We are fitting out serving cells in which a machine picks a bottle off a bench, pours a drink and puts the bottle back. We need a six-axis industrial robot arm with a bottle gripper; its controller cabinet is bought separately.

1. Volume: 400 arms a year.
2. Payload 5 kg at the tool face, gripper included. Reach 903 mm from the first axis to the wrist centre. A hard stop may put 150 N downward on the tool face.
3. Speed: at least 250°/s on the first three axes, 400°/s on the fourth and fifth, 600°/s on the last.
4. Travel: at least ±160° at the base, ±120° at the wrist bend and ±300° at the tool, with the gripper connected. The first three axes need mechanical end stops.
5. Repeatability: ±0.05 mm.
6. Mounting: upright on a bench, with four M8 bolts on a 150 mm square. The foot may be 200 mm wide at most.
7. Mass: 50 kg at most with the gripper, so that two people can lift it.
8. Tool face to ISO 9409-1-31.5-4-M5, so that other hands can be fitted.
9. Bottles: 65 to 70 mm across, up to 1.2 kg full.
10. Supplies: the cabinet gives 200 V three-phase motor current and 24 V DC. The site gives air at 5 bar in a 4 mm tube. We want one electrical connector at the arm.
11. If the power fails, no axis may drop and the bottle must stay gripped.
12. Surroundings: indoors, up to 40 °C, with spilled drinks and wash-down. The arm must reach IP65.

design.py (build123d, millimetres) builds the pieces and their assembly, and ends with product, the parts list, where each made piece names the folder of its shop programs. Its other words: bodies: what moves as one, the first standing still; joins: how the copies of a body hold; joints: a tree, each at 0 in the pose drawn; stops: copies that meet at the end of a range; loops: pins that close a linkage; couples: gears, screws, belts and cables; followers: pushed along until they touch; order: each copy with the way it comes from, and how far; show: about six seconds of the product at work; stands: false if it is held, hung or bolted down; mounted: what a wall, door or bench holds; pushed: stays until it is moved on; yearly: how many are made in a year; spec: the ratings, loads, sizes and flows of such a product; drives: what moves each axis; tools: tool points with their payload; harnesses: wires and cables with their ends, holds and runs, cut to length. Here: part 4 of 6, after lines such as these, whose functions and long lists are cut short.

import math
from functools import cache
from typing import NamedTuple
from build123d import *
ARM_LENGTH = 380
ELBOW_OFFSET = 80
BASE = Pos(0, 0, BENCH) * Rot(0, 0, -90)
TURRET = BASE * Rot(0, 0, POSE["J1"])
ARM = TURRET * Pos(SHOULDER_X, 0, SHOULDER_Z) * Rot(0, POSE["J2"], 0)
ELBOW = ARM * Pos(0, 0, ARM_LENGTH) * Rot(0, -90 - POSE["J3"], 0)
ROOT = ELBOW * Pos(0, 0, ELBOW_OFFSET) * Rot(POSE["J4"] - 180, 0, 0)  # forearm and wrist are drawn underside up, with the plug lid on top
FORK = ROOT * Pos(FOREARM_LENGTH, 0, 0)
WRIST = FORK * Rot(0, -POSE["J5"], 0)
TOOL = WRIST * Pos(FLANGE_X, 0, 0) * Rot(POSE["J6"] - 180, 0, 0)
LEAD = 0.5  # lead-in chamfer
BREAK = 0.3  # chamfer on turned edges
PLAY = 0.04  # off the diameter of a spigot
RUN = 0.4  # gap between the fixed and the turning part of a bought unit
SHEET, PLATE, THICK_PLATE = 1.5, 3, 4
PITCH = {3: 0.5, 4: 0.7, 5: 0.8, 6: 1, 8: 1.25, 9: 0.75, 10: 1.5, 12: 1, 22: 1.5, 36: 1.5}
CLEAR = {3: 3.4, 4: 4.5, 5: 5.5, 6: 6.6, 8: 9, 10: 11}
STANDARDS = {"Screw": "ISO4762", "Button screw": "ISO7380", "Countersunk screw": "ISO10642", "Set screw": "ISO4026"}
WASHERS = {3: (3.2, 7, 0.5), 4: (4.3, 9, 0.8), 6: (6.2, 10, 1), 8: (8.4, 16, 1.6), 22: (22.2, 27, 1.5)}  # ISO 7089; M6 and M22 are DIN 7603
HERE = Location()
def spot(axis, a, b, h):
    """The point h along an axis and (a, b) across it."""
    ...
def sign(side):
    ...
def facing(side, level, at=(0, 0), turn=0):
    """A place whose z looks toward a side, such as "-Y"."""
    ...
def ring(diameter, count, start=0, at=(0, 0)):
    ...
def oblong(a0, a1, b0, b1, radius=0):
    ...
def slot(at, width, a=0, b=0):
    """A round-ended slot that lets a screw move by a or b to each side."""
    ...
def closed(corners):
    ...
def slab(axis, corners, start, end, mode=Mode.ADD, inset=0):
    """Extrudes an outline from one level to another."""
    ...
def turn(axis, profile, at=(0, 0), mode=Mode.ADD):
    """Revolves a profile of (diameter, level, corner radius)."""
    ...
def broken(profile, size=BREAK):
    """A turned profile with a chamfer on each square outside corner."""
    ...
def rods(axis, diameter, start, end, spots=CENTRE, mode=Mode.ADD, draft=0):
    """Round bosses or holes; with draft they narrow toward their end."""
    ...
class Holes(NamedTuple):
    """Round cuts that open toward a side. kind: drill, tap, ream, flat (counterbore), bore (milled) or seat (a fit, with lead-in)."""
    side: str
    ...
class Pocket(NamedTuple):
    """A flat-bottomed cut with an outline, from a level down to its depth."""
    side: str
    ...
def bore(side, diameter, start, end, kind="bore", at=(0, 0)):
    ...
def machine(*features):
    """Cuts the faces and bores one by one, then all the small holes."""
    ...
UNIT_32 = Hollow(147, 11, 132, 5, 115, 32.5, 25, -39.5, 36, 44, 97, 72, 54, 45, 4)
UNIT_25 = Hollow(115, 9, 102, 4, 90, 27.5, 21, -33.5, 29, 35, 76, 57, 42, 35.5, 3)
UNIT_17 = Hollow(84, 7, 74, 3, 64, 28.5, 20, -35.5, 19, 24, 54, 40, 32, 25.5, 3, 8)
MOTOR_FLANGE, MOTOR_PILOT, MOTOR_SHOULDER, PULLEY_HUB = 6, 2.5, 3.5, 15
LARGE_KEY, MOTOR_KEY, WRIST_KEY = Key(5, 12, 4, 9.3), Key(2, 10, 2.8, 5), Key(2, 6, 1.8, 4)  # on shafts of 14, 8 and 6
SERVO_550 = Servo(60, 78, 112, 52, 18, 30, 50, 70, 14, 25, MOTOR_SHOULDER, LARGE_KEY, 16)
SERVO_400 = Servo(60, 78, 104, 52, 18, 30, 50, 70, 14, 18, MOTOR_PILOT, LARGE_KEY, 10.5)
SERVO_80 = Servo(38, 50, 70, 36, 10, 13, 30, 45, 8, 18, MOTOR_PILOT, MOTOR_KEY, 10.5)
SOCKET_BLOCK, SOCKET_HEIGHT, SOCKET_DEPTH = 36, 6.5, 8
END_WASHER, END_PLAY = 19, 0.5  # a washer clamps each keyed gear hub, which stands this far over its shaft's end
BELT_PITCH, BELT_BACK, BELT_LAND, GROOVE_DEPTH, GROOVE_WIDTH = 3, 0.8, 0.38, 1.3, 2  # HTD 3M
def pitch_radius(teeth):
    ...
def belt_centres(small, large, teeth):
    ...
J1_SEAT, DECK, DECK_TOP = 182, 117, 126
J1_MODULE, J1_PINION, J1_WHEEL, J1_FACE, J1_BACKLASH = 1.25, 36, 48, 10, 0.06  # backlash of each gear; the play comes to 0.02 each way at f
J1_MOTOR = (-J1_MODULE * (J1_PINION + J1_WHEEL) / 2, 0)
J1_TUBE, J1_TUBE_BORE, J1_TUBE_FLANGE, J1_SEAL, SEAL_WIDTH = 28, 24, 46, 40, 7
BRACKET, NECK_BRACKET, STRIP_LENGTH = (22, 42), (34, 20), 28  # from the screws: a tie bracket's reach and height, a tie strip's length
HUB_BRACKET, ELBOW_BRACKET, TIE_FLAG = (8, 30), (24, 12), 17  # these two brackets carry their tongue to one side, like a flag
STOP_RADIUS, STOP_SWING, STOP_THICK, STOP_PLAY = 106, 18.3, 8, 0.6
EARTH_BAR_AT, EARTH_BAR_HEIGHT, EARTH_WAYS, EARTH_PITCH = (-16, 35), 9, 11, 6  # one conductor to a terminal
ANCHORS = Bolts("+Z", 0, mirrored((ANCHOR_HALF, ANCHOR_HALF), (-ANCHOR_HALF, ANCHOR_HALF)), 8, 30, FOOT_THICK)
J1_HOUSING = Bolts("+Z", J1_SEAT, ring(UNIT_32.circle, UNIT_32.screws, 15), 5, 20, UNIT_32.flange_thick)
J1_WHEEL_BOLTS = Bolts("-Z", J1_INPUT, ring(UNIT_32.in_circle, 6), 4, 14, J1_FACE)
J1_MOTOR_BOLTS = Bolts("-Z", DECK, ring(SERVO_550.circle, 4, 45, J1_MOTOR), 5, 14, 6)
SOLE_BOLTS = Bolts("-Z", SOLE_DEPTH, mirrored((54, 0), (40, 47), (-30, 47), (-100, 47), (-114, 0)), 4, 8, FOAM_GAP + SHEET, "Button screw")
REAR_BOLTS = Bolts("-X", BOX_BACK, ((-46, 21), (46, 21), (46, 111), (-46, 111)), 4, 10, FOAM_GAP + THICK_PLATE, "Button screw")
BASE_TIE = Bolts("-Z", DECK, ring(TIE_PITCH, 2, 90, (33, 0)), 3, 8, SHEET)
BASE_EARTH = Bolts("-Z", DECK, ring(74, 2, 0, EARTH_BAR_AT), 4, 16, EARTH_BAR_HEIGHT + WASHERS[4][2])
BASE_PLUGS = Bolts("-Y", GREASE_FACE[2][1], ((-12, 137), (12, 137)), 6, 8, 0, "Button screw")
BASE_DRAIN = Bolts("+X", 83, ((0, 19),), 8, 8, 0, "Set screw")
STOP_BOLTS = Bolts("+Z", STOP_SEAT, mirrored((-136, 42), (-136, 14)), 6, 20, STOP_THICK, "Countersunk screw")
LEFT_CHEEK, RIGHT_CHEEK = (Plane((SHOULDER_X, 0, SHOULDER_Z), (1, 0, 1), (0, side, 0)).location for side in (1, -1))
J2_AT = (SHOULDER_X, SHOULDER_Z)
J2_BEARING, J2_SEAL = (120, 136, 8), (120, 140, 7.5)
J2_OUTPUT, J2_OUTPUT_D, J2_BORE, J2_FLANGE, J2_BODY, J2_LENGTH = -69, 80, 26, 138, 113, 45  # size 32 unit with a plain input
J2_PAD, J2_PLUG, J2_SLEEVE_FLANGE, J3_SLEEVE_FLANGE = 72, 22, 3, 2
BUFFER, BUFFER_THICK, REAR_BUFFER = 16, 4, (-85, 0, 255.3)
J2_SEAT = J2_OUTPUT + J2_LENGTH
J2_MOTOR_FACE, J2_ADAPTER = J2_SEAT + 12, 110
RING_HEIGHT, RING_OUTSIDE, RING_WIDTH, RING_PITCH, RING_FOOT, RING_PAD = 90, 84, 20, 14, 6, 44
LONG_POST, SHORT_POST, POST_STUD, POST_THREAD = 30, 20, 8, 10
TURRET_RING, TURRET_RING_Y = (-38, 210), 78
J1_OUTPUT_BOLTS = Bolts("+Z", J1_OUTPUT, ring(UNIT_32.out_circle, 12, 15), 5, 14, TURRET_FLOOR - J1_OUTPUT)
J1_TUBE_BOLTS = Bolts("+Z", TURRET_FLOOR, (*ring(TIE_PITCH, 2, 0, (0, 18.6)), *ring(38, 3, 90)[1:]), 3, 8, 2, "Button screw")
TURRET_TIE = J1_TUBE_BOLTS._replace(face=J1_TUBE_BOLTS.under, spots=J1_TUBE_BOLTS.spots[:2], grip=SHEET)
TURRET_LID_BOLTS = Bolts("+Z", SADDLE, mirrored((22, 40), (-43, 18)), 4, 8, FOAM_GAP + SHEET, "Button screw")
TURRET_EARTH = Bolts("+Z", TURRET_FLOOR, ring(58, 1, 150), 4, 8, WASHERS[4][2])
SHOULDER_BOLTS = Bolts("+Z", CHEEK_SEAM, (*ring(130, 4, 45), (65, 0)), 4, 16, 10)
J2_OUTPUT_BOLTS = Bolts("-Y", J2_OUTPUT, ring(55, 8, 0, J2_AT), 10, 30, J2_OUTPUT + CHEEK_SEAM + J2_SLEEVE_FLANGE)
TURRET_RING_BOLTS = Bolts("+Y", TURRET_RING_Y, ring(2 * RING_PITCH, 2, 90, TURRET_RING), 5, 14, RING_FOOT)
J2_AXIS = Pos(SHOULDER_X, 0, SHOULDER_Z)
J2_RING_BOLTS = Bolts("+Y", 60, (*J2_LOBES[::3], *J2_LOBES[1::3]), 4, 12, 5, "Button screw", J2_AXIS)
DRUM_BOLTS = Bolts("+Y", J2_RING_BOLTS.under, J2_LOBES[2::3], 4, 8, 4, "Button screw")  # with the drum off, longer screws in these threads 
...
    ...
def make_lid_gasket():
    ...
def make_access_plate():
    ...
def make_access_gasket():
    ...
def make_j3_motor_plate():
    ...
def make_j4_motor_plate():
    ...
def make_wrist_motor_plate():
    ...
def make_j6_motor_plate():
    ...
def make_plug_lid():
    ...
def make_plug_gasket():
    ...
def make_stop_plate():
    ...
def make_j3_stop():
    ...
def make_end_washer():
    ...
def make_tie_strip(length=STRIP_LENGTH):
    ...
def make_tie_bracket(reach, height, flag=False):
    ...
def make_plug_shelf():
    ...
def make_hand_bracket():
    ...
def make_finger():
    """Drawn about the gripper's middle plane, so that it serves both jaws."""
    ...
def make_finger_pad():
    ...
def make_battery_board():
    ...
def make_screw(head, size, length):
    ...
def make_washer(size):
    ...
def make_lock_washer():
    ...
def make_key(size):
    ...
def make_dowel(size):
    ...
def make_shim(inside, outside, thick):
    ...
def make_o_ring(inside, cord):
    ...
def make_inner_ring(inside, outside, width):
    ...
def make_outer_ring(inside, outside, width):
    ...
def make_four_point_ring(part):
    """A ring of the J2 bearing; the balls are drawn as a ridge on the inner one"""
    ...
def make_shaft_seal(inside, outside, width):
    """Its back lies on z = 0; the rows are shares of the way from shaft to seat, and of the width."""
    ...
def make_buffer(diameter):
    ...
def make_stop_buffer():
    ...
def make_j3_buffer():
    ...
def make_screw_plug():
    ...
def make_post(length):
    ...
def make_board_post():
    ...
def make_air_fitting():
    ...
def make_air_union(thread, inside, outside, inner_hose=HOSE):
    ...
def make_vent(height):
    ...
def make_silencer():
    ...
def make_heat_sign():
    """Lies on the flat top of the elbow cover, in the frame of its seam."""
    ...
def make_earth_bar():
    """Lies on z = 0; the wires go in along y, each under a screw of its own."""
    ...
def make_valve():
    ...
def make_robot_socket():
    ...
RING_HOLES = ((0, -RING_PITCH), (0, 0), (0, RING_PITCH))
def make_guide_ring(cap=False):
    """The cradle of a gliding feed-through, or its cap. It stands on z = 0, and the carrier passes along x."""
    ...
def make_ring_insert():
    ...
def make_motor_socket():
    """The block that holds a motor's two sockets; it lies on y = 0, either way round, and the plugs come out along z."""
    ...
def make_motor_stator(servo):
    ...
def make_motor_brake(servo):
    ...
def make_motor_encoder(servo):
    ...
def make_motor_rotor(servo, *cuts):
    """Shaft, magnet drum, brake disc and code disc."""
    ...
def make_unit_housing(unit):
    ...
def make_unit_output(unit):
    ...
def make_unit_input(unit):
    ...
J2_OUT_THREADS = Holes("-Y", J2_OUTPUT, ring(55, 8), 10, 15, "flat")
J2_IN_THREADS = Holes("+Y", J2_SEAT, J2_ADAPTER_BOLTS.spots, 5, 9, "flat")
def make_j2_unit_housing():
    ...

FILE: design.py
def make_j2_flexspline():
    outside, floor = J2_OUTPUT_D - PLAY / 2, J2_OUTPUT + 20
    return turned("Y", ((J2_BORE, J2_OUTPUT), (outside - 1, J2_OUTPUT), (outside, J2_OUTPUT + LEAD), (outside, J2_SEAT - 2), (78, J2_SEAT - 2), (78, floor), (J2_BORE, floor)), J2_OUT_THREADS)


def make_j2_wave_generator():
    """Drawn on the motor's shaft."""
    tip = SERVO_550.shaft_length + END_PLAY
    profile = ((SERVO_550.shaft, MOTOR_SHOULDER), (26, MOTOR_SHOULDER), (26, 14.5), (78 - RUN, 14.5), (78 - RUN, tip - 1), (26, tip - 1), (26, tip), (SERVO_550.shaft, tip))
    return turned("Z", broken(profile), LARGE_KEY.in_hub(MOTOR_SHOULDER, tip))


J5_OUT_THREADS, J6_OUT_THREADS = (Holes("+Z", 0, ring(circle, 6), bolts.size, 6, "flat") for circle, bolts in ((J5_CIRCLE, J5_OUTPUT_BOLTS), (J6_CIRCLE, FLANGE_BOLTS)))
J6_PIN_HOLES = FLANGE_PINS._replace(side="+Z", level=0, depth=J6_PIN)


def make_mini_housing():
    """A size 14 unit has its output face on z = 0 and lies below it."""
    body, flange, holes = MINI_BODY - PLAY / 2, MINI_FLANGE - PLAY / 2, ring(MINI_CIRCLE, 6)
    profile = ((MINI_COLLAR + RUN, -MINI_LENGTH), (flange, -MINI_LENGTH), (flange, -MINI_SEAT), (body, -MINI_SEAT), (body, -2), (MINI_OUTPUT + RUN, -2),
               (MINI_OUTPUT + RUN, RUN - MINI_CUP_START), (MINI_CUP + RUN, RUN - MINI_CUP_START), (MINI_CUP + RUN, -MINI_CUP_END - RUN), (MINI_COLLAR + RUN, -MINI_CUP_END - RUN))
    return turned("Z", broken(profile), Holes("-Z", -MINI_LENGTH, holes, 6.5, 3, "flat"), Holes("-Z", -MINI_LENGTH, holes, CLEAR[3], MINI_LENGTH - MINI_SEAT))


def make_mini_flexspline(*holes):
    outside, wall, floor = MINI_OUTPUT - PLAY / 2, MINI_CUP - 1.6, -MINI_CUP_START - 1
    return turned("Z", ((0, 0), (outside - 2 * BREAK, 0), (outside, -BREAK), (outside, -MINI_CUP_START), (MINI_CUP, -MINI_CUP_START), (MINI_CUP, -MINI_CUP_END), (wall, -MINI_CUP_END),
                        (wall, floor), (0, floor)), *holes)


def make_mini_input(end, key_at):
    shaft, cam, shoulder = MINI_SHAFT - PLAY / 2, MINI_CUP - 1.6 - RUN, -MINI_LENGTH - MINI_COLLAR_OUT
    profile = ((0, end), (shaft, end), (shaft, shoulder), (MINI_COLLAR, shoulder, 0), (MINI_COLLAR, -MINI_CUP_END), (cam, -MINI_CUP_END), (cam, 6.3 - MINI_CUP_END), (0, 6.3 - MINI_CUP_END))
    return turned("Z", broken(profile), WRIST_KEY.in_shaft(key_at))


# ---------------------------------------------------------------- pulleys, belts and mitre gears
def make_pulley(size):
    tip, half, rim = 2 * (pitch_radius(size.teeth) - BELT_LAND), size.width / 2, size.width / 12 * size.flanged
    groove = Pocket("+Z", half - rim, slot((tip / 2 - GROOVE_DEPTH + GROOVE_WIDTH / 2 + 0.5, 0), GROOVE_WIDTH - 0.1, 0.55), 2 * (half - rim))
    with BuildPart() as pulley:
        rods("Z", tip, rim - half, half - rim)
        with PolarLocations(0, size.teeth):
            add(groove.solids(), mode=Mode.SUBTRACT)
        for side in (1, -1) * size.flanged:
            rods("Z", tip + 3, side * half, side * (half - rim))
        if size.hub:
            rods("Z", PULLEY_HUB, -half, -half - size.hub)
        machine(bore("+Z", size.bore, half, -half - size.hub), size.key.in_hub(-half - size.hub, half), size.thread)
    return pulley.part


def make_belt(small, large, teeth, width):
    """The small pulley is at the origin and the large one on x; the teeth in mesh are left out."""
    apart, radii = belt_centres(small, large, teeth), (pitch_radius(small), pitch_radius(large))
    lean = math.asin((radii[1] - radii[0]) / apart)
    out, along, run = Vector(-math.sin(lean), math.cos(lean)), Vector(math.cos(lean), math.sin(lean)), apart * math.cos(lean)

    def loop(height, profile):
        start, end = out * (radii[0] + height), Vector(apart, 0) + out * (radii[1] + height)
        upper = [start + along * s - out * deep for s, deep in profile]
        flip = [Vector(p.X, -p.Y) for p in (end, *upper[::-1], start)]
        return closed([[flip[-1], Vector(-radii[0] - height, 0), start], *([p] for p in upper), [end, Vector(apart + radii[1] + height, 0), flip[0]], *([p] for p in flip[1:-1])])

    toothed = [(BELT_PITCH * k + s, deep) for k in range(3, int(run / BELT_PITCH) - 2) for s, deep in ((-1.1, 0), (-0.5, 1.15), (0.5, 1.15), (1.1, 0))]
    with BuildPart() as belt:
        extrude(Face(loop(BELT_BACK, ()), [loop(-BELT_LAND, toothed)]).moved(Pos(0, 0, -width / 2)), amount=width, dir=(0, 0, 1))
    return belt.part


def make_mitre_gear():
    """The apex of the pitch cone is at the origin, and a tooth lies on x."""
    pitch, slant = MITRE_MODULE * MITRE_TEETH / 2, math.sqrt(0.5)
    cone, tip = pitch / slant, MITRE_MODULE * slant
    toe = 1 - MITRE_FACE / cone
    side = [Vector(pitch + (p.X - cone) * slant, p.Y, pitch - (p.X - cone) * slant) for p in flank(MITRE_MODULE, MITRE_TEETH / slant, MITRE_BACKLASH)]
    section = [*side, *(Vector(p.X, -p.Y, p.Z) for p in side[::-1])]
    with BuildPart() as gear:
        turn("Z", ((MINI_SHAFT, 6.3), (9, 6.3), (2 * (pitch + tip) * toe, (pitch - tip) * toe), (2 * (pitch + tip), pitch - tip), (MITRE_HUB, 2 * pitch - MITRE_HUB / 2),
                   (MITRE_HUB, MITRE_BACK), (MINI_SHAFT, MITRE_BACK)))
        with PolarLocations(0, MITRE_TEETH, 180 / MITRE_TEETH):
            add(Solid.make_loft([Wire.make_polygon([p * size for p in section]) for size in (toe - 0.1, 1.05)], ruled=True), mode=Mode.SUBTRACT)
        machine(WRIST_KEY.in_hub(0, MITRE_BACK), MITRE_THREAD)
    return gear.part


# ---------------------------------------------------------------- parallel gripper; jaws and pinion are drawn about its middle plane
GRIPPER_THREADS = Holes("+Z", HAND_LOW, GRIPPER_BOLTS.spots, 4, 8, "flat")
JAW_THREADS = Holes("+X", JAW_FACE, FINGER_BOLTS.spots, 4, 7, "flat")
GUIDE_BACK, GUIDE_FRONT, GUIDE_END = 55, 65, GRIPPER_HALF - 2


def make_gripper_body():
    with BuildPart() as body:
        slab("Z", oblong(GRIPPER_BACK, GRIPPER_FRONT, -GRIPPER_HALF, GRIPPER_HALF, 1.5), HAND_LOW, 2 * GRIPPER_Z - HAND_LOW)
        slab("X", oblong(-GUIDE_END, GUIDE_END, GRIPPER_Z - 9, GRIPPER_Z + 9), GUIDE_BACK, GUIDE_FRONT, Mode.SUBTRACT)
        slab("X", oblong(-GUIDE_END, GUIDE_END, GRIPPER_Z - 3, GRIPPER_Z + 3), GUIDE_FRONT, GRIPPER_FRONT, Mode.SUBTRACT)
        machine(bore("+X", 4.1, GUIDE_BACK, GUIDE_BACK - 6, at=(0, GRIPPER_Z)), GRIPPER_THREADS, GRIPPER_PORTS)
    return body.part


def make_gripper_jaw():
    start = GUIDE_END - JAW_STROKE
    with BuildPart() as jaw:
        slab("X", ((GUIDE_END, -2.95), (GUIDE_END, 8.95), (-5, 8.95), (-5, 3), (start, 3), (start, -2.95)), GUIDE_BACK + 0.05, GUIDE_FRONT - 0.05)
        slab("X", oblong(start, GUIDE_END, -2.95, 2.95), GUIDE_FRONT - 1, JAW_FACE)
        slab("X", oblong(JAW_STROKE, 35, -8, 8, 1), GRIPPER_FRONT + 0.1, JAW_FACE)
        machine(JAW_THREADS)
    return jaw.part


def make_gripper_pinion():
    return turned("X", ((0, GUIDE_BACK - 5.9), (4, GUIDE_BACK - 5.9), (4, GUIDE_BACK + 0.1), (5.8, GUIDE_BACK + 0.1), (5.8, GUIDE_FRONT - 1), (0, GUIDE_FRONT - 1)))


# ---------------------------------------------------------------- cable carrier
END_CUP = facing("+Z", END_BALL, END_BRACKET_AT, END_TURN)
OUTLETS_AT = [Pos(LINK_RIM / 2 - LINK_WALL, side, OUTLET_LEVEL) * Rot(0, 90 + OUTLET_SLANT, 0) for _, side in END_GRIPS]
END_BRACKET_THREADS = GRIPPER_THREADS._replace(spots=END_BRACKET_BOLTS.spots, depth=END_BRACKET_THICK)


def on_sphere(radius, *levels, centre=0):
    return [Vector(math.sqrt(radius ** 2 - (z - centre) ** 2), 0, z) for z in levels]


def link_shell(lip, lip_bore):
    """The spherical nose, and the skirt that runs on from it up to a lip."""
    outside, inside = LINK_RIM / 2, LINK_RIM / 2 - LINK_WALL
    skirt = [[Vector(r, 0, z)] for r, z in ((outside, lip), (lip_bore, lip), (inside, lip - 1.5))]
    revolve(Face(closed([on_sphere(outside, LINK_NOSE, 0, LINK_SHOULDER), *skirt, on_sphere(inside, 0, LINK_NOSE / 2, LINK_NOSE)])), Axis.Z)


def link_socket():
    """It snaps over the ball of the link before."""
    turn("Z", ((0, LINK_THROAT), (LINK_SOCKET, LINK_THROAT), (LINK_SOCKET, 2), (LINK_STEM, LINK_SOCKET / 2), (0, LINK_SOCKET / 2)))
    add(Solid.make_sphere((LINK_BALL + LINK_PLAY) / 2), mode=Mode.SUBTRACT)


@cache
def make_carrier_link():
    """Its socket is at the origin, and its ball one pitch up; two spokes carry the shell."""
    with BuildPart() as link:
        link_shell(LINK_LIP, on_sphere(LINK_RIM / 2 + LINK_GAP, LINK_LIP, centre=LINK_PITCH)[0].X)
        for side in (1, -1):
            slab("X", [(side * y, z) for y, z in LINK_SPOKE], -1, 1)
        link_socket()
        rods("Z", LINK_STEM, LINK_SOCKET / 2, LINK_PITCH)
        with Locations((0, 0, LINK_PITCH)):
            Sphere(LINK_BALL / 2)
    return link.part


def make_open_link():
    with BuildPart() as link:
        add(make_carrier_link())
        slab("Z", oblong(LINK_SOCKET, LINK_RIM, *LINK_MOUTH), -LINK_PITCH, LINK_PITCH, Mode.SUBTRACT)
    return link.part


def make_end_bracket():
    (x, y), half, low = END_BRACKET_AT, END_BRACKET / 2, HAND_LOW - END_BRACKET_THICK
    with BuildPart() as cup:
        link_shell(low - END_BALL, LINK_RIM / 2 - 2 * LINK_WALL)
        rods("Z", LINK_RIM - LINK_WALL, LINK_THROAT, 1)
        link_socket()
        rods("Z", HOSE, LINK_THROAT, 1, END_GRIPS, Mode.SUBTRACT)
        with Locations(*OUTLETS_AT):
            Cylinder(HOSE - 0.5, 6)
            Cylinder(HOSE / 2, 10, mode=Mode.SUBTRACT)
    with BuildPart() as bracket:
        slab("Z", oblong(x - half, x + half, y - half, y + half, 12), HAND_LOW, low)
        add(cup.part.moved(END_CUP))
        machine(END_BRACKET_THREADS)
    return bracket.part


# ---------------------------------------------------------------- where the units sit
def between(frame, side, level, start, end):
    """The place of a belt from one pulley to another."""
    return frame * Plane(spot(side, *start, level), spot(side, end[0] - start[0], end[1] - start[1], 0), spot(side, 0, 0, sign(side))).location


def under_screws(frame, bolts, angle):
    """The place of a tie bracket or strip, between its two screws."""
    (a0, b0), (a1, b1) = bolts.spots
    return frame * facing(bolts.side, bolts.face, ((a0 + a1) / 2, (b0 + b1) / 2), angle)


J1_UNIT_AT = facing("+Z", J1_SEAT)
STOP_AT = BASE * Rot(0, 0, STOP_SWING) * Pos(-STOP_RADIUS, 0, 0)  # the pin stays at the end to which the lug last pushed it
J1_MOTOR_AT = BASE * facing("+Z", DECK, J1_MOTOR, 90)
J1_ROTOR_AT = J1_MOTOR_AT * Rot(0, 0, 180 / J1_PINION)
J2_MOTOR_AT = ARM * facing("-Y", J2_MOTOR_FACE, turn=90)  # its sockets lie on the side that the rolling harness leaves free
J2_BEARING_AT = ARM * facing("+Y", J2_BEARING_Y)
J2_PLUG_AT = TURRET * facing("-Y", J2_OUTPUT_BOLTS.under, J2_AT)
J3_UNIT_AT = ELBOW * facing("-Y", J3_SEAT)
J3_STOP_PLACE = ELBOW * J3_STOP_SEAT
J3_BUFFERS_AT = [J3_STOP_PLACE * Rot(0, 0, sign(side) * J3_BUFFER_AT) * facing(side, sign(side) * J3_BUFFER_SEAT, (J3_BUFFER_INSIDE + J3_BUFFER[1] / 2, J3_STOP_THICK - J3_BUFFER[2] / 2))
                 for side in ("+Y", "-Y")]
J3_MOTOR_AT = ARM * facing("-Y", BELT_FACE, J3_MOTOR, -90)
J3_MOTOR_PULLEY_AT = J3_MOTOR_AT * Pos(0, 0, BELT_FACE - J3_BELT_Y)
J3_PULLEY_AT = ELBOW * facing("-Y", J3_BELT_Y)
J3_BEARING_AT = ELBOW * facing("+Y", ELBOW_PAD)
J4_AXIS = ELBOW * Pos(0, 0, ELBOW_OFFSET)
J4_MOTOR_AT = ELBOW * facing("+X", J4_MOTOR_FACE, J4_MOTOR)
J4_MOTOR_PULLEY_AT = J4_MOTOR_AT * Pos(0, 0, J4_BELT_X - J4_MOTOR_FACE)
FORK_SIDES = (FORK, FORK * OTHER_SIDE)
WRIST_PLATES_AT = [side * Pos(x, 0, 0) for side, x in zip(FORK_SIDES, (J5_MOTOR_X, J6_MOTOR_X))]
WRIST_MOTORS_AT = [place * facing("+Y", MOTOR_LEDGE, turn=angle) for place, angle in zip(WRIST_PLATES_AT, (180, 0))]
WRIST_PULLEYS_AT = [motor * Pos(0, 0, WRIST_BELT_Y - MOTOR_LEDGE) for motor in WRIST_MOTORS_AT]
SHAFT_PULLEYS_AT = (FORK * facing("+Y", WRIST_BELT_Y), WRIST * facing("-Y", -WRIST_BELT_Y, turn=180 / MITRE_TEETH))
MITRES_AT = (WRIST * facing("+X", 0), WRIST * facing("-Y", 0, turn=180 / MITRE_TEETH))
J5_UNIT_AT, J6_UNIT_AT = FORK * facing("-Y", J5_OUTPUT), WRIST * facing("+X", J6_OUTPUT)
J5_BEARING_AT = FORK * facing("+Y", J5_BEARING_Y)
BEVEL_BEARINGS_AT = (FORK * facing("-Y", CARRIER_TIP), FORK * facing("+Y", CARRIER_END))
LARGE_MOTORS_AT, SMALL_MOTORS_AT = (J1_MOTOR_AT, J2_MOTOR_AT), (J4_MOTOR_AT, *WRIST_MOTORS_AT)
SOCKETS_AT = [*(place * Pos(0, SERVO_550.frame / 2, -86) for place in LARGE_MOTORS_AT), J3_MOTOR_AT * Pos(0, SERVO_400.frame / 2, -16) * Rot(0, 180, 0),
              *(place * Pos(0, SERVO_80.frame / 2, -MOTOR_LEDGE) * Rot(0, angle, 0) * Pos(0, 0, SOCKET_DEPTH / 2) for place, angle in zip(SMALL_MOTORS_AT, (-90, 90, -90)))]
KEYED_ENDS_AT = (J1_ROTOR_AT * Pos(0, 0, SERVO_550.shaft_length), J2_MOTOR_AT * Pos(0, 0, SERVO_550.shaft_length), ELBOW * facing("+Y", J3_SHAFT_END))
END_WASHERS_AT = [place * Pos(0, 0, END_PLAY) for place in KEYED_ENDS_AT]
LARGE_KEYS_AT = [place * LARGE_KEY.at(level) for place, level in ((J1_ROTOR_AT, SERVO_550.key_at), (J2_MOTOR_AT, SERVO_550.key_at), (ELBOW * facing("+Y", 0), J3_KEY_Y),
                                                                  (J3_MOTOR_AT, SERVO_400.key_at), (J3_PULLEY_AT, 0))]
WRIST_KEYS_AT = [place * WRIST_KEY.at(level) for places, level in ((SHAFT_PULLEYS_AT, 0), (MITRES_AT, MITRE_KEY_AT)) for place in places]
BRACKET_AT, HUB_BRACKET_AT, ELBOW_BRACKET_AT = (under_screws(*row) for row in ((BASE, BASE_TIE, 0), (ARM, HUB_TIE, -HUB_TIE_SLANT), (ELBOW, ELBOW_TIE, 180)))
NECK_BRACKET_AT = under_screws(ROOT, FOREARM_TIE._replace(side="-X", face=FOREARM_TIE.under), -90)

STRIPS_AT = [under_screws(*row) for row in ((TURRET, TURRET_TIE, 90), (ARM, PRONG_TIE, PRONG_TIE_SLANT), (ARM, WEB_TIE, -WEB_TIE_SLANT))]
RINGS_AT = (TURRET * facing("+Y", TURRET_RING_Y, TURRET_RING), ARM * facing("+Y", LOWER_RING_BOLTS.face, LOWER_RING, -90),
            ARM * facing("+Y", UPPER_RING_PAD, UPPER_RING, -90), J4_AXIS * Pos(CONE_RING_X, 0, CONE_RING_BOLTS.face))
PORTS_AT = [ELBOW * facing("+X", AIR_OUT, port, 30) for port in AIR_PORTS]
FITTINGS_AT = [TOOL * facing("-X", GRIPPER_BACK, port, FITTING_SLANT) for port in GRIPPER_PORTS.spots]
# name of each earth screw: its frame, its hole, and the way that its wire leaves it
EARTHS = {"Turret earth screw": (TURRET, TURRET_EARTH, (0.6, 0.8, 0)), "Arm earth screw": (ARM, HUB_EARTH, "-X"),
          "Elbow earth screw": (ELBOW * SEAM, ELBOW_EARTH, "+Y"), "Forearm earth screw": (ROOT, FOREARM_EARTH, "+Z")}
EARTHS_AT = [frame * facing(bolt.side, bolt.face, bolt.spots[0]) for frame, bolt, _ in EARTHS.values()]
BAR_WASHERS_AT = [BASE * place for place in BASE_EARTH._replace(grip=EARTH_BAR_HEIGHT).places]
JAWS_AT = [TOOL * Pos(0, 0, GRIPPER_Z) * side for side in (HERE, OTHER_SIDE)]
BUFFERS_AT = (TURRET * Pos(104, 0, 193) * Rot(0, 45, 0), TURRET * Pos(REAR_BUFFER))
BOARD_PLACE = BASE * facing("+X", BOARD_BOLTS.face, BOARD_AT)


def carrier_links():
    """The place of each link from the bench to the hand, and the numbers of those that lie in the guide rings."""
    balls, guided, start = [], [], TURRET * Pos(*LOOSE_END)
    seats = [*(place * facing("+X", -LINK_PITCH / 2, (0, RING_HEIGHT / 2)) for place in RINGS_AT), TOOL * END_CUP]
    for (count, frame, passes), seat in zip(SPANS, seats):
        path = Edge.make_spline([start.position, *((frame * Pos(*p)).position for p in passes), seat.position], [start.z_axis.direction, seat.z_axis.direction], scale=False)
        balls += [path.position_at(k / count) for k in range(count + 1)]
        guided.append(len(balls) - 1)
        start = seat * Pos(0, 0, LINK_PITCH)
    places = seats[-1:]
    for ball in balls[-2::-1]:
        along, side = (places[0].position - ball).normalized(), places[0].x_axis.direction
        places.insert(0, Plane(ball, side - along * side.dot(along), along).location * Rot(0, 0, LINK_TWIST))
    return places[:-1], guided[:-1]  # the end bracket stands in the last place


LINKS_AT, GUIDED_LINKS = carrier_links()
OPEN_LINKS = [GUIDED_LINKS[-1] + MOUTH_START + k for k in range(MOUTH_LINKS)]
TIED_LINK = GUIDED_LINKS[-1] + TIE_START
CLOSED_LINKS = [k for k in range(len(LINKS_AT)) if k not in OPEN_LINKS]

# name: the screws, the frames in which they stand, and the body of each frame
SCREWS = {
    "Anchor bolt": (ANCHORS._replace(grip=ANCHORS.grip + WASHERS[8][2]), [BASE], "base"),
    "Base bracket screw": (BASE_TIE, [BASE], "base"),
    "Earth screw": (BASE_EARTH, [BASE], "base"),
    "Base grease plug": (BASE_PLUGS._replace(grip=WASHERS[6][2]), [BASE], "base"),
    "Base drain plug": (BASE_DRAIN, [BASE], "base"),
    "Sole screw": (SOLE_BOLTS, [BASE], "base"),
    "Rear plate screw": (REAR_BOLTS, [BASE], "base"),
    "Socket screw": (SOCKET_BOLTS, [BASE], "base"),
    "Board screw": (BOARD_BOLTS, [BASE], "base"),
    "J1 housing screw": (J1_HOUSING, [BASE], "base"),
    "J1 motor screw": (J1_MOTOR_BOLTS, [BASE], "base"),
    "J1 stop screw": (STOP_BOLTS, [BASE], "base"),
    "J1 wheel screw": (J1_WHEEL_BOLTS, [BASE], "J1 input"),
    "Shaft end screw": (MOTOR_END_BOLT._replace(face=0), KEYED_ENDS_AT, "J1 rotor", "J2 rotor", "J3 input"),
    "J1 output screw": (J1_OUTPUT_BOLTS, [TURRET], "turret"),
    "J1 tube screw": (J1_TUBE_BOLTS._replace(spots=J1_TUBE_BOLTS.spots[2:]), [TURRET], "turret"),
    "Turret strip screw": (TURRET_TIE, [TURRET], "turret"),
    "Turret earth screw": (TURRET_EARTH, [TURRET], "turret"),
    "Turret lid screw": (TURRET_LID_BOLTS, [TURRET], "turret"),
    "J2 output screw": (J2_OUTPUT_BOLTS, [TURRET], "turret"),
    "Shoulder cover screw": (SHOULDER_BOLTS, [TURRET * LEFT_CHEEK, TURRET * RIGHT_CHEEK], "turret", "turret"),
    "Turret ring screw": (TURRET_RING_BOLTS, [TURRET], "turret"),
    "J2 ring screw": (J2_RING_BOLTS, [TURRET], "turret"),
    "J2 drum screw": (DRUM_BOLTS, [TURRET * J2_AXIS], "turret"),
    "J2 housing screw": (J2_HOUSING, [ARM], "upper arm"),
    "J2 adapter screw": (J2_ADAPTER_BOLTS, [ARM], "upper arm"),
    "J2 motor screw": (J2_MOTOR_BOLTS, [ARM], "upper arm"),
    "Hub bracket screw": (HUB_TIE, [ARM], "upper arm"),
    "Web strip screw": (WEB_TIE, [ARM], "upper arm"),
    "Arm earth screw": (HUB_EARTH, [ARM], "upper arm"),
    "J3 output screw": (J3_OUTPUT_BOLTS, [ARM], "upper arm"),
    "J3 stop pin screw": (J3_PIN_BOLTS, [ARM], "upper arm"),
    "J3 plate screw": (J3_PLATE_BOLTS._replace(grip=J3_PLATE_THICK + WASHERS[4][2]), [ARM], "upper arm"),
    "J3 motor screw": (J3_MOTOR_BOLTS, [ARM], "upper arm"),
    "Belt cover screw": (BELT_COVER_BOLTS, [ARM], "upper arm"),
    "Trunnion screw": (TRUNNION_BOLTS, [ARM], "upper arm"),
    "Access plate screw": (ACCESS_BOLTS, [ARM], "upper arm"),
    "Prong strip screw": (PRONG_TIE, [ARM], "upper arm"),
    "Lower ring screw": (LOWER_RING_BOLTS, [ARM], "upper arm"),
    "Upper ring screw": (UPPER_RING_BOLTS, [ARM], "upper arm"),
    "J3 motor pulley screw": (J3_MOTOR_PULLEY.set_screw, [J3_MOTOR_PULLEY_AT], "J3 rotor"),
    "J3 pulley screw": (J3_PULLEY.set_screw, [J3_PULLEY_AT], "J3 input"),
    "J3 hub screw": (J3_HUB_BOLTS, [ELBOW], "J3 input"),
    "J3 housing screw": (J3_HOUSING, [ELBOW], "elbow"),
    "J3 stop screw": (J3_STOP_BOLTS, [J3_STOP_PLACE], "elbow"),
    "Elbow earth screw": (ELBOW_EARTH, [ELBOW], "elbow"),
    "J4 housing screw": (J4_HOUSING, [ELBOW], "elbow"),
    "J4 plate screw": (J4_PLATE_BOLTS._replace(grip=THICK_PLATE + WASHERS[4][2]), [ELBOW], "elbow"),
    "J4 motor screw": (J4_MOTOR_BOLTS, [ELBOW], "elbow"),
    "Elbow strip screw": (ELBOW_TIE, [ELBOW], "elbow"),
    "Valve screw": (VALVE_BOLTS, [ELBOW], "elbow"),
    "Elbow cover screw": (HOOD_BOLTS, [ELBOW], "elbow"),
    "J4 motor pulley screw": (J4_MOTOR_PULLEY.set_screw, [J4_MOTOR_PULLEY_AT], "J4 rotor"),
    "J4 pulley screw": (J4_PULLEY_BOLTS, [J4_AXIS], "J4 input"),
    "J4 output screw": (J4_OUTPUT_BOLTS, [ROOT], "forearm"),
    "J4 tube screw": (J4_TUBE_BOLTS, [ROOT], "forearm"),
    "Forearm bracket screw": (FOREARM_TIE, [ROOT], "forearm"),
    "Forearm earth screw": (FOREARM_EARTH, [ROOT], "forearm"),
    "Spacer screw": (SPACER_BOLTS, [ROOT], "forearm"),
    "Neck screw": (NECK_BOLTS, [FORK], "forearm"),
    "Crotch plug": (CROTCH_PLUGS, [FORK], "forearm"),
    "Plug lid screw": (PLUG_LID_BOLTS, [FORK], "forearm"),
    "Nose ring screw": (CONE_RING_BOLTS, [J4_AXIS], "elbow"),
    "J5 housing screw": (J5_HOUSING, [FORK], "forearm"),
    "Carrier screw": (CARRIER_BOLTS, [FORK], "forearm"),
    "Ledge screw": (LEDGE_BOLTS, FORK_SIDES, "forearm", "forearm"),
    "Wrist motor screw": (WRIST_MOTOR_BOLTS, WRIST_PLATES_AT, "forearm", "forearm"),
    "Wrist cover screw": (WRIST_COVER_BOLTS, FORK_SIDES, "forearm", "forearm"),
    "Wrist motor pulley screw": (WRIST_MOTOR_PULLEY.set_screw, WRIST_PULLEYS_AT, "J5 rotor", "J6 rotor"),
    "Wrist shaft pulley screw": (WRIST_SHAFT_PULLEY.set_screw, SHAFT_PULLEYS_AT, "J5 input", "bevel shaft"),
    "Mitre screw": (MITRE_SCREW, MITRES_AT, "J6 input", "bevel shaft"),
    "J5 output screw": (J5_OUTPUT_BOLTS, [WRIST], "wrist"),
    "J6 housing screw": (J6_HOUSING, [WRIST], "wrist"),
    "Wrist grease plug": (WRIST_PLUGS, [WRIST], "wrist"),
    "Flange screw": (FLANGE_BOLTS, [TOOL], "hand"),
    "Hand screw": (HAND_BOLTS, [TOOL], "hand"),
    "Gripper screw": (GRIPPER_BOLTS, [TOOL], "hand"),
    "End bracket screw": (END_BRACKET_BOLTS, [TOOL], "hand"),
    "Finger screw": (FINGER_BOLTS, JAWS_AT, "left jaw", "right jaw"),
}


def screws(name):
    bolts, frames, *_ = SCREWS[name]
    return [frame * place * make_screw(bolts.head, bolts.size, bolts.length) for frame in frames for place in bolts.places]


def copies(piece, places):
    return [place * piece for place in places]


if __name__ == "__main__":
    assembly = Compound(children=[
        BASE * make_base(),  # Base-1
        BASE * make_sole_plate(),  # Sole plate-1
        BASE * make_sole_gasket(),  # Sole gasket-1
        BASE * make_rear_plate(),  # Rear plate-1
        BASE * make_rear_gasket(),  # Rear gasket-1
        BASE * facing("-X", REAR_OUTSIDE, (0, SOCKET_Z)) * make_robot_socket(),  # Robot socket-1
        BASE * facing("-X", REAR_OUTSIDE, AIR_INLET) * make_air_union(UNION, UNION_IN, UNION_OUT, SUPPLY_HOSE),  # Air inlet-1
        BASE * facing("-X", REAR_OUTSIDE, VENT) * make_vent(6),  # Vent-1
        BASE * facing("-X", REAR_OUTSIDE, RELIEF) * make_vent(14),  # Relief valve-1
        BOARD_PLACE * make_battery_board(),  # Battery board-1
        *copies(make_board_post(), [BASE * facing("+X", REAR_OUTSIDE, p) for p in BOARD_BOLTS.spots]),  # Board post
        *copies(make_washer(8), [BASE * place for place in ANCHORS.places]),  # Anchor washer
        *copies(make_washer(6), [BASE * place for place in BASE_PLUGS.places]),  # Sealing ring
        BASE * facing("-Z", DECK, EARTH_BAR_AT) * make_earth_bar(),  # Earth bar-1
        *copies(make_lock_washer(), EARTHS_AT + BAR_WASHERS_AT),  # Earth lock washer
        BASE * Pos(0, 0, DECK) * make_shaft_seal(J1_TUBE, J1_SEAL, SEAL_WIDTH),  # J1 shaft seal-1
        BASE * make_stop_plate(),  # J1 stop plate-1
        STOP_AT * make_stop_pin(),  # J1 stop pin-1
        STOP_AT * make_stop_buffer(),  # J1 buffer-1
        BASE * J1_UNIT_AT * Rot(0, 0, 15) * make_unit_housing(UNIT_32),  # J1 reducer housing-1
        TURRET * J1_UNIT_AT * Rot(0, 0, 15) * make_unit_output(UNIT_32),  # J1 reducer output-1
        BASE * J1_UNIT_AT * make_unit_input(UNIT_32),  # J1 reducer input-1
        BASE * make_j1_wheel(),  # J1 wheel-1
        J1_ROTOR_AT * make_j1_pinion(),  # J1 pinion-1
        *copies(make_motor_stator(SERVO_550), LARGE_MOTORS_AT),  # Large motor stator
        *copies(make_motor_brake(SERVO_550), LARGE_MOTORS_AT),  # Large motor brake
        *copies(make_motor_encoder(SERVO_550), LARGE_MOTORS_AT),  # Large motor encoder
        *copies(make_motor_socket(), SOCKETS_AT[:2]),  # Large motor socket
        *copies(make_motor_rotor(SERVO_550, MOTOR_END_BOLT.tapped), (J1_ROTOR_AT, J2_MOTOR_AT)),  # Large motor rotor
        *copies(make_key(LARGE_KEY), LARGE_KEYS_AT),  # Key
        *copies(make_key(MOTOR_KEY), [place * MOTOR_KEY.at(SERVO_80.key_at) for place in SMALL_MOTORS_AT]),  # Small motor key
        *copies(make_key(WRIST_KEY), WRIST_KEYS_AT),  # Wrist key
        *copies(make_end_washer(), END_WASHERS_AT),  # Shaft end washer
        BRACKET_AT * make_tie_bracket(*BRACKET),  # Tie bracket-1
        HUB_BRACKET_AT * make_tie_bracket(*HUB_BRACKET, flag=True),  # Hub tie bracket-1
        ELBOW_BRACKET_AT * make_tie_bracket(*ELBOW_BRACKET, flag=True),  # Elbow tie bracket-1
        NECK_BRACKET_AT * make_tie_bracket(*NECK_BRACKET),  # Neck tie bracket-1
        *copies(make_tie_strip(), STRIPS_AT),  # Tie strip
        TURRET * make_turret(),  # Turret-1
        TURRET * make_j1_tube(),  # J1 cable tube-1
        TURRET * make_turret_lid(),  # Turret lid-1
        TURRET * make_lid_gasket(),  # Lid gasket-1
        *copies(make_buffer(BUFFER), BUFFERS_AT),  # J2 buffer
        ARM * facing("-Y", HUB_LEFT) * make_shaft_seal(*J2_SEAL),  # J2 shaft seal-1
        TURRET * make_j2_sleeve(),  # J2 pilot sleeve-1
        J2_PLUG_AT * make_washer(J2_PLUG),  # J2 sealing ring-1
        J2_PLUG_AT * Pos(0, 0, WASHERS[J2_PLUG][2]) * make_screw_plug(),  # J2 grease plug-1
        *copies(make_shoulder_cover(), (TURRET * LEFT_CHEEK, TURRET * RIGHT_CHEEK)),  # Shoulder cover
        *copies(make_shoulder_gasket(), (TURRET * LEFT_CHEEK, TURRET * RIGHT_CHEEK)),  # Shoulder gasket
        ARM * make_upper_arm(),  # Upper arm-1
        ARM * make_j2_unit_housing(),  # J2 reducer housing-1
        TURRET * J2_AXIS * make_j2_flexspline(),  # J2 reducer output-1
        J2_MOTOR_AT * make_j2_wave_generator(),  # J2 reducer input-1
        ARM * make_j2_adapter(),  # J2 motor adapter-1
        TURRET * J2_AXIS * make_j2_ring(),  # J2 bearing hub-1
        TURRET * J2_AXIS * make_j2_drum(),  # J2 cable drum-1
        J2_BEARING_AT * make_four_point_ring("inner"),  # J2 bearing inner ring-1
        J2_BEARING_AT * make_four_point_ring("outer"),  # J2 bearing outer ring-1
        ARM * make_belt_cover(),  # Belt cover-1
        ARM * make_belt_gasket(),  # Belt gasket-1
        ARM * make_access_plate(),  # Access plate-1
        ARM * make_access_gasket(),  # Access gasket-1
        ARM * make_trunnion(),  # Trunnion-1
        ARM * make_trunnion_liner(),  # Trunnion liner-1
        ARM * Pos(0, 0, ARM_LENGTH) * make_elbow_cap(),  # Elbow cap-1
        ARM * facing("+Y", CAP_SEAT - CAP_RING_DEPTH / 2, J3_AT) * make_o_ring(CAP_THREAD, CAP_CORD),  # Cap O-ring-1
        ARM * make_j3_motor_plate(),  # J3 motor plate-1
        *copies(make_washer(4), [ARM * place for place in J3_PLATE_BOLTS.places]),  # J3 plate washer
        J3_MOTOR_AT * make_motor_stator(SERVO_400),  # Medium motor stator-1
        J3_MOTOR_AT * make_motor_brake(SERVO_400),  # Medium motor brake-1
        J3_MOTOR_AT * make_motor_encoder(SERVO_400),  # Medium motor encoder-1
        SOCKETS_AT[2] * make_motor_socket(),  # Medium motor socket-1
        J3_MOTOR_AT * make_motor_rotor(SERVO_400),  # Medium motor rotor-1
        J3_MOTOR_PULLEY_AT * make_pulley(J3_MOTOR_PULLEY),  # J3 motor pulley-1
        J3_PULLEY_AT * make_pulley(J3_PULLEY),  # J3 pulley-1
        between(ARM, "-Y", J3_BELT_Y, J3_MOTOR, J3_AT) * make_belt(*J3_BELT, J3_BELT_WIDTH),  # J3 belt-1
        ELBOW * make_j3_shaft(),  # J3 shaft-1
        ELBOW * facing("+Y", 0) * make_j3_hub(),  # J3 hub-1
        ELBOW * make_j3_guard(),  # J3 hub guard-1
        ARM * make_j3_sleeve(),  # J3 pilot sleeve-1
        ARM * make_j3_ring(),  # J3 output ring-1
        ARM * make_j3_pin(),  # J3 stop pin-1
        J3_STOP_PLACE * make_j3_stop(),  # J3 stop block-1
        *copies(make_j3_buffer(), J3_BUFFERS_AT),  # J3 buffer
        ELBOW * facing("-Y", BELLY_HALF - 1) * make_shaft_seal(*J3_SEAL),  # J3 shaft seal-1
        J3_UNIT_AT * Rot(0, 0, J3_STOP_AT - 180 / UNIT_25.screws) * make_unit_housing(UNIT_25),  # J3 reducer housing-1
        ARM * facing("-Y", J3_SEAT, J3_AT) * make_unit_output(UNIT_25),  # J3 reducer output-1
        J3_UNIT_AT * make_unit_input(UNIT_25),  # J3 reducer input-1
        J3_BEARING_AT * make_inner_ring(*J3_BEARING),  # J3 bearing inner ring-1
        J3_BEARING_AT * make_outer_ring(*J3_BEARING),  # J3 bearing outer ring-1

        ELBOW * make_elbow_housing(),  # Elbow housing-1
        ELBOW * SEAM * make_elbow_cover(),  # Elbow cover-1
        ELBOW * SEAM * make_elbow_gasket(),  # Elbow gasket-1
        ELBOW * SEAM * make_heat_sign(),  # Heat sign-1
        ELBOW * SEAM * make_valve(),  # Valve-1
        ELBOW * SEAM * Pos(EXHAUST_X, VALVE_Y, 0.375 * EXHAUST_RING[1]) * make_o_ring(*EXHAUST_RING),  # Valve O-ring-1
        ELBOW * SEAM * facing("-Y", SILENCER.level + LEAD, SILENCER.spots[0]) * make_silencer(),  # Silencer-1
        ELBOW * SEAM * make_plug_shelf(),  # Plug shelf-1
        *copies(make_air_fitting(), FITTINGS_AT),  # Air fitting
        *copies(make_air_union(PORT, PORT_IN, FITTING_HEIGHT), PORTS_AT),  # Air union
        J4_AXIS * facing("+X", J4_SEAT) * make_unit_housing(UNIT_17),  # J4 reducer housing-1
        ROOT * facing("+X", J4_SEAT) * make_unit_output(UNIT_17),  # J4 reducer output-1
        J4_AXIS * facing("+X", J4_SEAT) * make_unit_input(UNIT_17),  # J4 reducer input-1
        J4_AXIS * make_elbow_nose(),  # Elbow nose-1
        J4_AXIS * facing("-X", CONE_END) * make_shaft_seal(*J4_SEAL),  # J4 shaft seal-1
        J4_AXIS * make_j4_pulley(),  # J4 pulley-1
        ELBOW * make_j4_motor_plate(),  # J4 motor plate-1
        *copies(make_washer(4), [ELBOW * place for place in J4_PLATE_BOLTS.places]),  # J4 plate washer
        *copies(make_motor_stator(SERVO_80), SMALL_MOTORS_AT),  # Small motor stator
        *copies(make_motor_brake(SERVO_80), SMALL_MOTORS_AT),  # Small motor brake
        *copies(make_motor_encoder(SERVO_80), SMALL_MOTORS_AT),  # Small motor encoder
        *copies(make_motor_socket(), SOCKETS_AT[3:]),  # Small motor socket
        *copies(make_motor_rotor(SERVO_80), SMALL_MOTORS_AT),  # Small motor rotor
        J4_MOTOR_PULLEY_AT * make_pulley(J4_MOTOR_PULLEY),  # J4 motor pulley-1
        between(ELBOW, "+X", J4_BELT_X, J4_MOTOR, J4_AT) * make_belt(*J4_BELT, SMALL_BELT_WIDTH),  # J4 belt-1
        ROOT * make_j4_hub(),  # J4 hub-1
        ROOT * make_j4_tube(),  # J4 cable tube-1
        ROOT * make_forearm_spacer(),  # Forearm spacer-1
        FORK * make_fork(),  # Fork-1
        *copies(make_wrist_cover(), FORK_SIDES),  # Wrist cover
        *copies(make_wrist_gasket(), FORK_SIDES),  # Wrist gasket
        FORK * make_plug_lid(),  # Plug lid-1
        FORK * make_plug_gasket(),  # Plug gasket-1
        FORK_SIDES[0] * make_wrist_motor_plate(),  # Wrist motor plate-1
        FORK_SIDES[1] * make_j6_motor_plate(),  # J6 motor plate-1
        *copies(make_washer(3), [side * place for side in FORK_SIDES for place in LEDGE_BOLTS._replace(grip=PLATE).places]),  # Ledge washer
        *copies(make_pulley(WRIST_MOTOR_PULLEY), WRIST_PULLEYS_AT),  # Wrist motor pulley
        *copies(make_pulley(WRIST_SHAFT_PULLEY), SHAFT_PULLEYS_AT),  # Wrist shaft pulley
        between(FORK, "+Y", WRIST_BELT_Y, (J5_MOTOR_X, 0), (0, 0)) * make_belt(WRIST_PULLEY, WRIST_PULLEY, J5_BELT_TEETH, SMALL_BELT_WIDTH),  # J5 belt-1
        between(FORK, "-Y", -WRIST_BELT_Y, (J6_MOTOR_X, 0), (0, 0)) * make_belt(WRIST_PULLEY, WRIST_PULLEY, J6_BELT_TEETH, SMALL_BELT_WIDTH),  # J6 belt-1
        J5_UNIT_AT * make_mini_housing(),  # J5 reducer housing-1
        WRIST * facing("-Y", J5_OUTPUT, turn=30) * make_mini_flexspline(J5_OUT_THREADS),  # J5 reducer output-1
        J5_UNIT_AT * make_mini_input(J5_OUTPUT - WRIST_SHAFT_END, J5_OUTPUT - WRIST_BELT_Y),  # J5 reducer input-1
        FORK * make_bevel_carrier(),  # Bevel carrier-1
        WRIST * facing("+Y", -BARREL_HALF) * make_shaft_seal(*J5_SEAL),  # J5 shaft seal-1
        FORK * facing("+Y", BEVEL_SEAL_Y) * make_shaft_seal(*BEVEL_SEAL),  # Bevel shaft seal-1
        J5_BEARING_AT * make_inner_ring(*J5_BEARING),  # J5 bearing inner ring-1
        J5_BEARING_AT * make_outer_ring(*J5_BEARING),  # J5 bearing outer ring-1
        *copies(make_inner_ring(*BEVEL_BEARING), BEVEL_BEARINGS_AT),  # Bevel bearing inner ring
        *copies(make_outer_ring(*BEVEL_BEARING), BEVEL_BEARINGS_AT),  # Bevel bearing outer ring
        WRIST * Rot(0, -180 / MITRE_TEETH, 0) * make_bevel_shaft(),  # Bevel shaft-1
        *copies(make_mitre_gear(), MITRES_AT),  # Mitre gear
        WRIST * make_mitre_spacer(),  # Mitre spacer-1
        WRIST * facing("+X", MITRE_BACK) * make_shim(*MITRE_SHIM),  # Mitre shim-1
        WRIST * make_wrist_body(),  # Wrist body-1
        WRIST * make_wrist_nose(),  # Wrist nose-1
        J6_UNIT_AT * Rot(0, 0, 30) * make_mini_housing(),  # J6 reducer housing-1
        TOOL * facing("+X", FLANGE_SEAT) * make_mini_flexspline(J6_OUT_THREADS, J6_PIN_HOLES),  # J6 reducer output-1
        J6_UNIT_AT * make_mini_input(MITRE_TIP - J6_OUTPUT, MITRE_KEY_AT - J6_OUTPUT),  # J6 reducer input-1
        TOOL * make_tool_flange(),  # Tool flange-1
        TOOL * facing("-X", HAND_THICK, HAND_PIN.spots[0]) * make_dowel(FLANGE_PIN),  # Dowel-1
        *copies(make_dowel(J6_PIN), [TOOL * facing("+X", FLANGE_SEAT - J6_PIN, p) for p in FLANGE_PINS.spots]),  # Drive pin
        TOOL * make_hand_bracket(),  # Hand bracket-1
        TOOL * make_gripper_body(),  # Gripper body-1
        JAWS_AT[0] * make_gripper_pinion(),  # Gripper pinion-1
        *copies(make_gripper_jaw(), JAWS_AT),  # Gripper jaw
        *copies(make_finger(), JAWS_AT),  # Finger
        *copies(make_finger_pad(), JAWS_AT),  # Finger pad
        TOOL * make_end_bracket(),  # Carrier end bracket-1
        *copies(make_carrier_link(), [LINKS_AT[k] for k in CLOSED_LINKS]),  # Carrier link
        *copies(make_open_link(), [LINKS_AT[k] for k in OPEN_LINKS]),  # Open carrier link
        *copies(make_guide_ring(), RINGS_AT),  # Guide ring
        *copies(make_guide_ring(cap=True), RINGS_AT),  # Guide cap
        *copies(make_ring_insert(), [place * Pos(*hole) for place in RINGS_AT for hole in RING_HOLES]),  # Ring insert
        *copies(make_post(LONG_POST), [RINGS_AT[1] * Pos(*hole, -LONG_POST) for hole in RING_HOLES[::2]]),  # Long post
        *copies(make_post(SHORT_POST), [RINGS_AT[3] * Pos(*hole, -SHORT_POST) for hole in RING_HOLES[::2]]),  # Short post
        *screws("Anchor bolt"),  # Anchor bolt
        *screws("Base bracket screw"),  # Base bracket screw
        *screws("Earth screw"),  # Earth screw
        *screws("Base grease plug"),  # Base grease plug
        *screws("Base drain plug"),  # Base drain plug
        *screws("Sole screw"),  # Sole screw
        *screws("Rear plate screw"),  # Rear plate screw
        *screws("Socket screw"),  # Socket screw
        *screws("Board screw"),  # Board screw
        *screws("J1 housing screw"),  # J1 housing screw
        *screws("J1 motor screw"),  # J1 motor screw
        *screws("J1 stop screw"),  # J1 stop screw
        *screws("J1 wheel screw"),  # J1 wheel screw
        *screws("Shaft end screw"),  # Shaft end screw
        *screws("J1 output screw"),  # J1 output screw
        *screws("J1 tube screw"),  # J1 tube screw
        *screws("Turret strip screw"),  # Turret strip screw
        *screws("Turret earth screw"),  # Turret earth screw
        *screws("Turret lid screw"),  # Turret lid screw
        *screws("J2 output screw"),  # J2 output screw
        *screws("Shoulder cover screw"),  # Shoulder cover screw
        *screws("Turret ring screw"),  # Turret ring screw
        *screws("J2 housing screw"),  # J2 housing screw
        *screws("J2 adapter screw"),  # J2 adapter screw
        *screws("J2 motor screw"),  # J2 motor screw
        *screws("J2 ring screw"),  # J2 ring screw
        *screws("J2 drum screw"),  # J2 drum screw
        *screws("Hub bracket screw"),  # Hub bracket screw
        *screws("Web strip screw"),  # Web strip screw
        *screws("Arm earth screw"),  # Arm earth screw
        *screws("J3 output screw"),  # J3 output screw
        *screws("J3 stop pin screw"),  # J3 stop pin screw
        *screws("J3 plate screw"),  # J3 plate screw
        *screws("J3 motor screw"),  # J3 motor screw
        *screws("Belt cover screw"),  # Belt cover screw
        *screws("Trunnion screw"),  # Trunnion screw
        *screws("Access plate screw"),  # Access plate screw
        *screws("Prong strip screw"),  # Prong strip screw
        *screws("Lower ring screw"),  # Lower ring screw
        *screws("Upper ring screw"),  # Upper ring screw
        *screws("J3 motor pulley screw"),  # J3 motor pulley screw
        *screws("J3 pulley screw"),  # J3 pulley screw
        *screws("J3 hub screw"),  # J3 hub screw
        *screws("J3 housing screw"),  # J3 housing screw
        *screws("J3 stop screw"),  # J3 stop screw
        *screws("Elbow earth screw"),  # Elbow earth screw
        *screws("J4 housing screw"),  # J4 housing screw
        *screws("J4 plate screw"),  # J4 plate screw
        *screws("J4 motor screw"),  # J4 motor screw
        *screws("Elbow strip screw"),  # Elbow strip screw
        *screws("Valve screw"),  # Valve screw
        *screws("Elbow cover screw"),  # Elbow cover screw
        *screws("J4 motor pulley screw"),  # J4 motor pulley screw
        *screws("J4 pulley screw"),  # J4 pulley screw
        *screws("J4 output screw"),  # J4 output screw
        *screws("J4 tube screw"),  # J4 tube screw
        *screws("Forearm bracket screw"),  # Forearm bracket screw
        *screws("Spacer screw"),  # Spacer screw
        *screws("Neck screw"),  # Neck screw
        *screws("Forearm earth screw"),  # Forearm earth screw
        *screws("Crotch plug"),  # Crotch plug
        *screws("Plug lid screw"),  # Plug lid screw
        *screws("Nose ring screw"),  # Nose ring screw
        *screws("J5 housing screw"),  # J5 housing screw
        *screws("Carrier screw"),  # Carrier screw
        *screws("Ledge screw"),  # Ledge screw
        *screws("Wrist motor screw"),  # Wrist motor screw
        *screws("Wrist cover screw"),  # Wrist cover screw
        *screws("Wrist motor pulley screw"),  # Wrist motor pulley screw
        *screws("Wrist shaft pulley screw"),  # Wrist shaft pulley screw
        *screws("Mitre screw"),  # Mitre screw
        *screws("J5 output screw"),  # J5 output screw
        *screws("J6 housing screw"),  # J6 housing screw
        *screws("Wrist grease plug"),  # Wrist grease plug
        *screws("Flange screw"),  # Flange screw
        *screws("Hand screw"),  # Hand screw
        *screws("Gripper screw"),  # Gripper screw
        *screws("End bracket screw"),  # End bracket screw
        *screws("Finger screw"),  # Finger screw
    ])


# ---------------------------------------------------------------- parts list
CREAM = "#e6e4d2 paint"
CAST, BAR, ALLOY_SHEET, STEEL_SHEET, SHAFTING, GEAR_STEEL = "aluminium A356", "aluminium 6061-T6", "aluminium 5052-H32", "steel DC01", "steel C45", "case-hardening steel 16MnCr5"
MADE = (
    (CAST, CREAM, "Base", "Turret", "Upper arm", "Elbow housing", "Fork", "Wrist body", "Shoulder cover", "Belt cover", "Elbow cover", "Wrist cover"),
    (BAR, CREAM, "Elbow cap", "Elbow nose", "Forearm spacer", "Wrist nose"),
    (BAR, "aluminium", "J2 motor adapter", "J4 pulley", "J4 hub"),
    (GEAR_STEEL, "grey steel", "J1 wheel", "J1 pinion"),
    (SHAFTING, "blackened steel", "J1 cable tube", "J2 bearing hub", "J3 shaft", "J3 hub", "Trunnion", "Bevel carrier", "Bevel shaft",
     "J2 pilot sleeve", "J3 pilot sleeve", "J3 output ring", "J3 stop block", "Mitre spacer"),
    ("alloy steel 42CrMo4", "blackened steel", "J1 stop pin", "J3 stop pin"),
    ("structural steel S355", "blackened steel", "Shaft end washer"),
    ("stainless steel 303", "stainless steel", "Tool flange"),
    (ALLOY_SHEET, CREAM, "Turret lid", "Access plate", "Plug lid"),
    ("structural steel S355", "black paint", "Hand bracket"),
    ("structural steel S355", CREAM, "J1 stop plate"),
    (ALLOY_SHEET, "aluminium", "J3 motor plate", "Wrist motor plate", "J6 motor plate", "J4 motor plate"),
    (STEEL_SHEET, "zinc steel", "Sole plate", "Rear plate", "Tie bracket", "Hub tie bracket", "Elbow tie bracket", "Neck tie bracket", "Tie strip", "Plug shelf"),
    ("rubber NBR", "black rubber", "Shoulder gasket", "Belt gasket", "Elbow gasket", "Wrist gasket"),
    ("foam", "black rubber", "Sole gasket", "Rear gasket", "Lid gasket", "Access gasket", "Plug gasket"),
    ("acetal (POM)", "white plastic", "J4 cable tube", "Trunnion liner"),
    ("PA12", "white plastic", "J2 cable drum", "J3 hub guard"),
    (BAR, "#1f5fb8 paint", "Finger"),
    ("rubber NBR", "white plastic", "Finger pad"),
    ("FR4", "green plastic", "Battery board"),
)


def point(frame, *place):
    return [round(v, 3) for v in (frame * Pos(*place)).position]


def way(frame, direction):
    """A direction of a frame, given as a side such as "-Y" or as a vector, in the product's frame."""
    local = spot(direction, 0, 0, sign(direction)) if isinstance(direction, str) else Vector(direction)
    return [round(v, 6) for v in (frame * Pos(local)).position - frame.position]


def threads(holes, male=False):
    end = holes.level - sign(holes.side) * holes.depth
    return [{"male": male, "d": holes.d, "pitch": PITCH[holes.d], "from": point(HERE, spot(holes.side, *p, holes.level)), "to": point(HERE, spot(holes.side, *p, end))}
            for p in holes.spots]


def bought(name, material, finish, grams, **more):
    return {"bought": name, "material": material, "finish": finish, "grams": grams, **more}


def motor_entries(size, name, grams, **stator):
    return {f"{size} motor stator": bought(name, "steel", "black paint", round(grams * 0.55) - 3, **stator), f"{size} motor brake": bought(name, "steel", "grey steel", round(grams * 0.2)),
            f"{size} motor encoder": bought(name, "PBT", "#8c1c1c plastic", round(grams * 0.05)), f"{size} motor rotor": bought(name, "steel", "bright steel", round(grams * 0.2)),
            f"{size} motor socket": bought(name, "PBT", "black plastic", 3)}


def reducer_entries(joint, name, grams, *tapped):
    return {f"{joint} reducer {part}": bought(name, "alloy steel", finish, mass, threads=threads(holes) if holes else [])
            for part, finish, mass, holes in zip(("housing", "output", "input"), ("grey steel", "bright steel", "bright steel"), grams, tapped)}


def pulley_entry(size, grams):
    return bought(f"timing pulley HTD 3M, {size.teeth} teeth, {'flanged' if size.flanged else 'no flanges'}, bore {size.bore} with keyway", "aluminium 6061", "aluminium", grams, threads=threads(size.thread))


def seal_entry(inside, outside, width, grams):
    return bought(f"rotary shaft seal {inside} x {outside} x {width}, type A, nbr", "rubber", "black rubber", grams)


def key_entry(size):
    return bought(f"parallel key DIN6885 A {size.width} x {size.width} x {size.length}, steel C45", "steel C45", "bright steel", round(size.width ** 2 * size.length / 140, 1))


def belt_entry(teeth, width):
    return bought(f"timing belt round-tooth 3 mm, {width} wide, endless, {teeth * BELT_PITCH} long, {teeth} teeth", "rubber", "black rubber", round(teeth * width / 150), flexible=True)


def post_entry(length):
    ends = threads(bore("+Z", 5, 0, -POST_STUD), True) + threads(bore("+Z", 5, length, length - POST_THREAD))
    return bought(f"male-female hexagon standoff M5 x {length} + {POST_STUD}, 8 across flats, steel", "steel", "blackened steel", round(0.43 * length), threads=ends)


GRIPPER = "pneumatic parallel gripper, twin cylinder, rack and pinion, 24 mm stroke, 48 N at 5 bar"
GUIDE = "gliding feed-through with snap-on cap for size 40 robot cable carrier"
PIECES = {
    **{name: {"folder": name.lower().replace(" ", "_"), "material": material, "finish": finish} for material, finish, *names in MADE for name in names},
    **{name: {"bought": f"{STANDARDS[bolts.head]} M{bolts.size}x{bolts.length}"} for name, (bolts, *_) in SCREWS.items()},
    **motor_entries("Large", "AC servomotor 200 V 550 W, 60 frame, 1.75 N m, 6.1 N m peak, 6000 rpm, oil seal, 24 V brake, 17-bit absolute encoder", 1700),
    **motor_entries("Medium", "AC servomotor 200 V 400 W, 60 frame, 1.27 N m, 3.8 N m peak, 6000 rpm, 24 V brake, 17-bit absolute encoder", 1500),
    **motor_entries("Small", "AC servomotor 200 V 80 W, 38 frame, 0.25 N m, 0.76 N m peak, 6500 rpm, 24 V brake, 17-bit absolute encoder", 500, threads=threads(SERVO_80.holes)),
    **reducer_entries("J1", "strain wave reducer, hollow unit 32, 80 to 1, 118 N m, bore 36", (3060, 900, 400), None, UNIT_32.out_threads, UNIT_32.in_threads),
    **reducer_entries("J2", "strain wave reducer, cup unit 32 with crossed roller bearing, 100 to 1, 137 N m", (2100, 720, 380), J2_IN_THREADS, J2_OUT_THREADS, None),
    **reducer_entries("J3", "strain wave reducer, hollow unit 25, 100 to 1, 67 N m, bore 29", (1428, 420, 200), None, UNIT_25.out_threads, UNIT_25.in_threads),
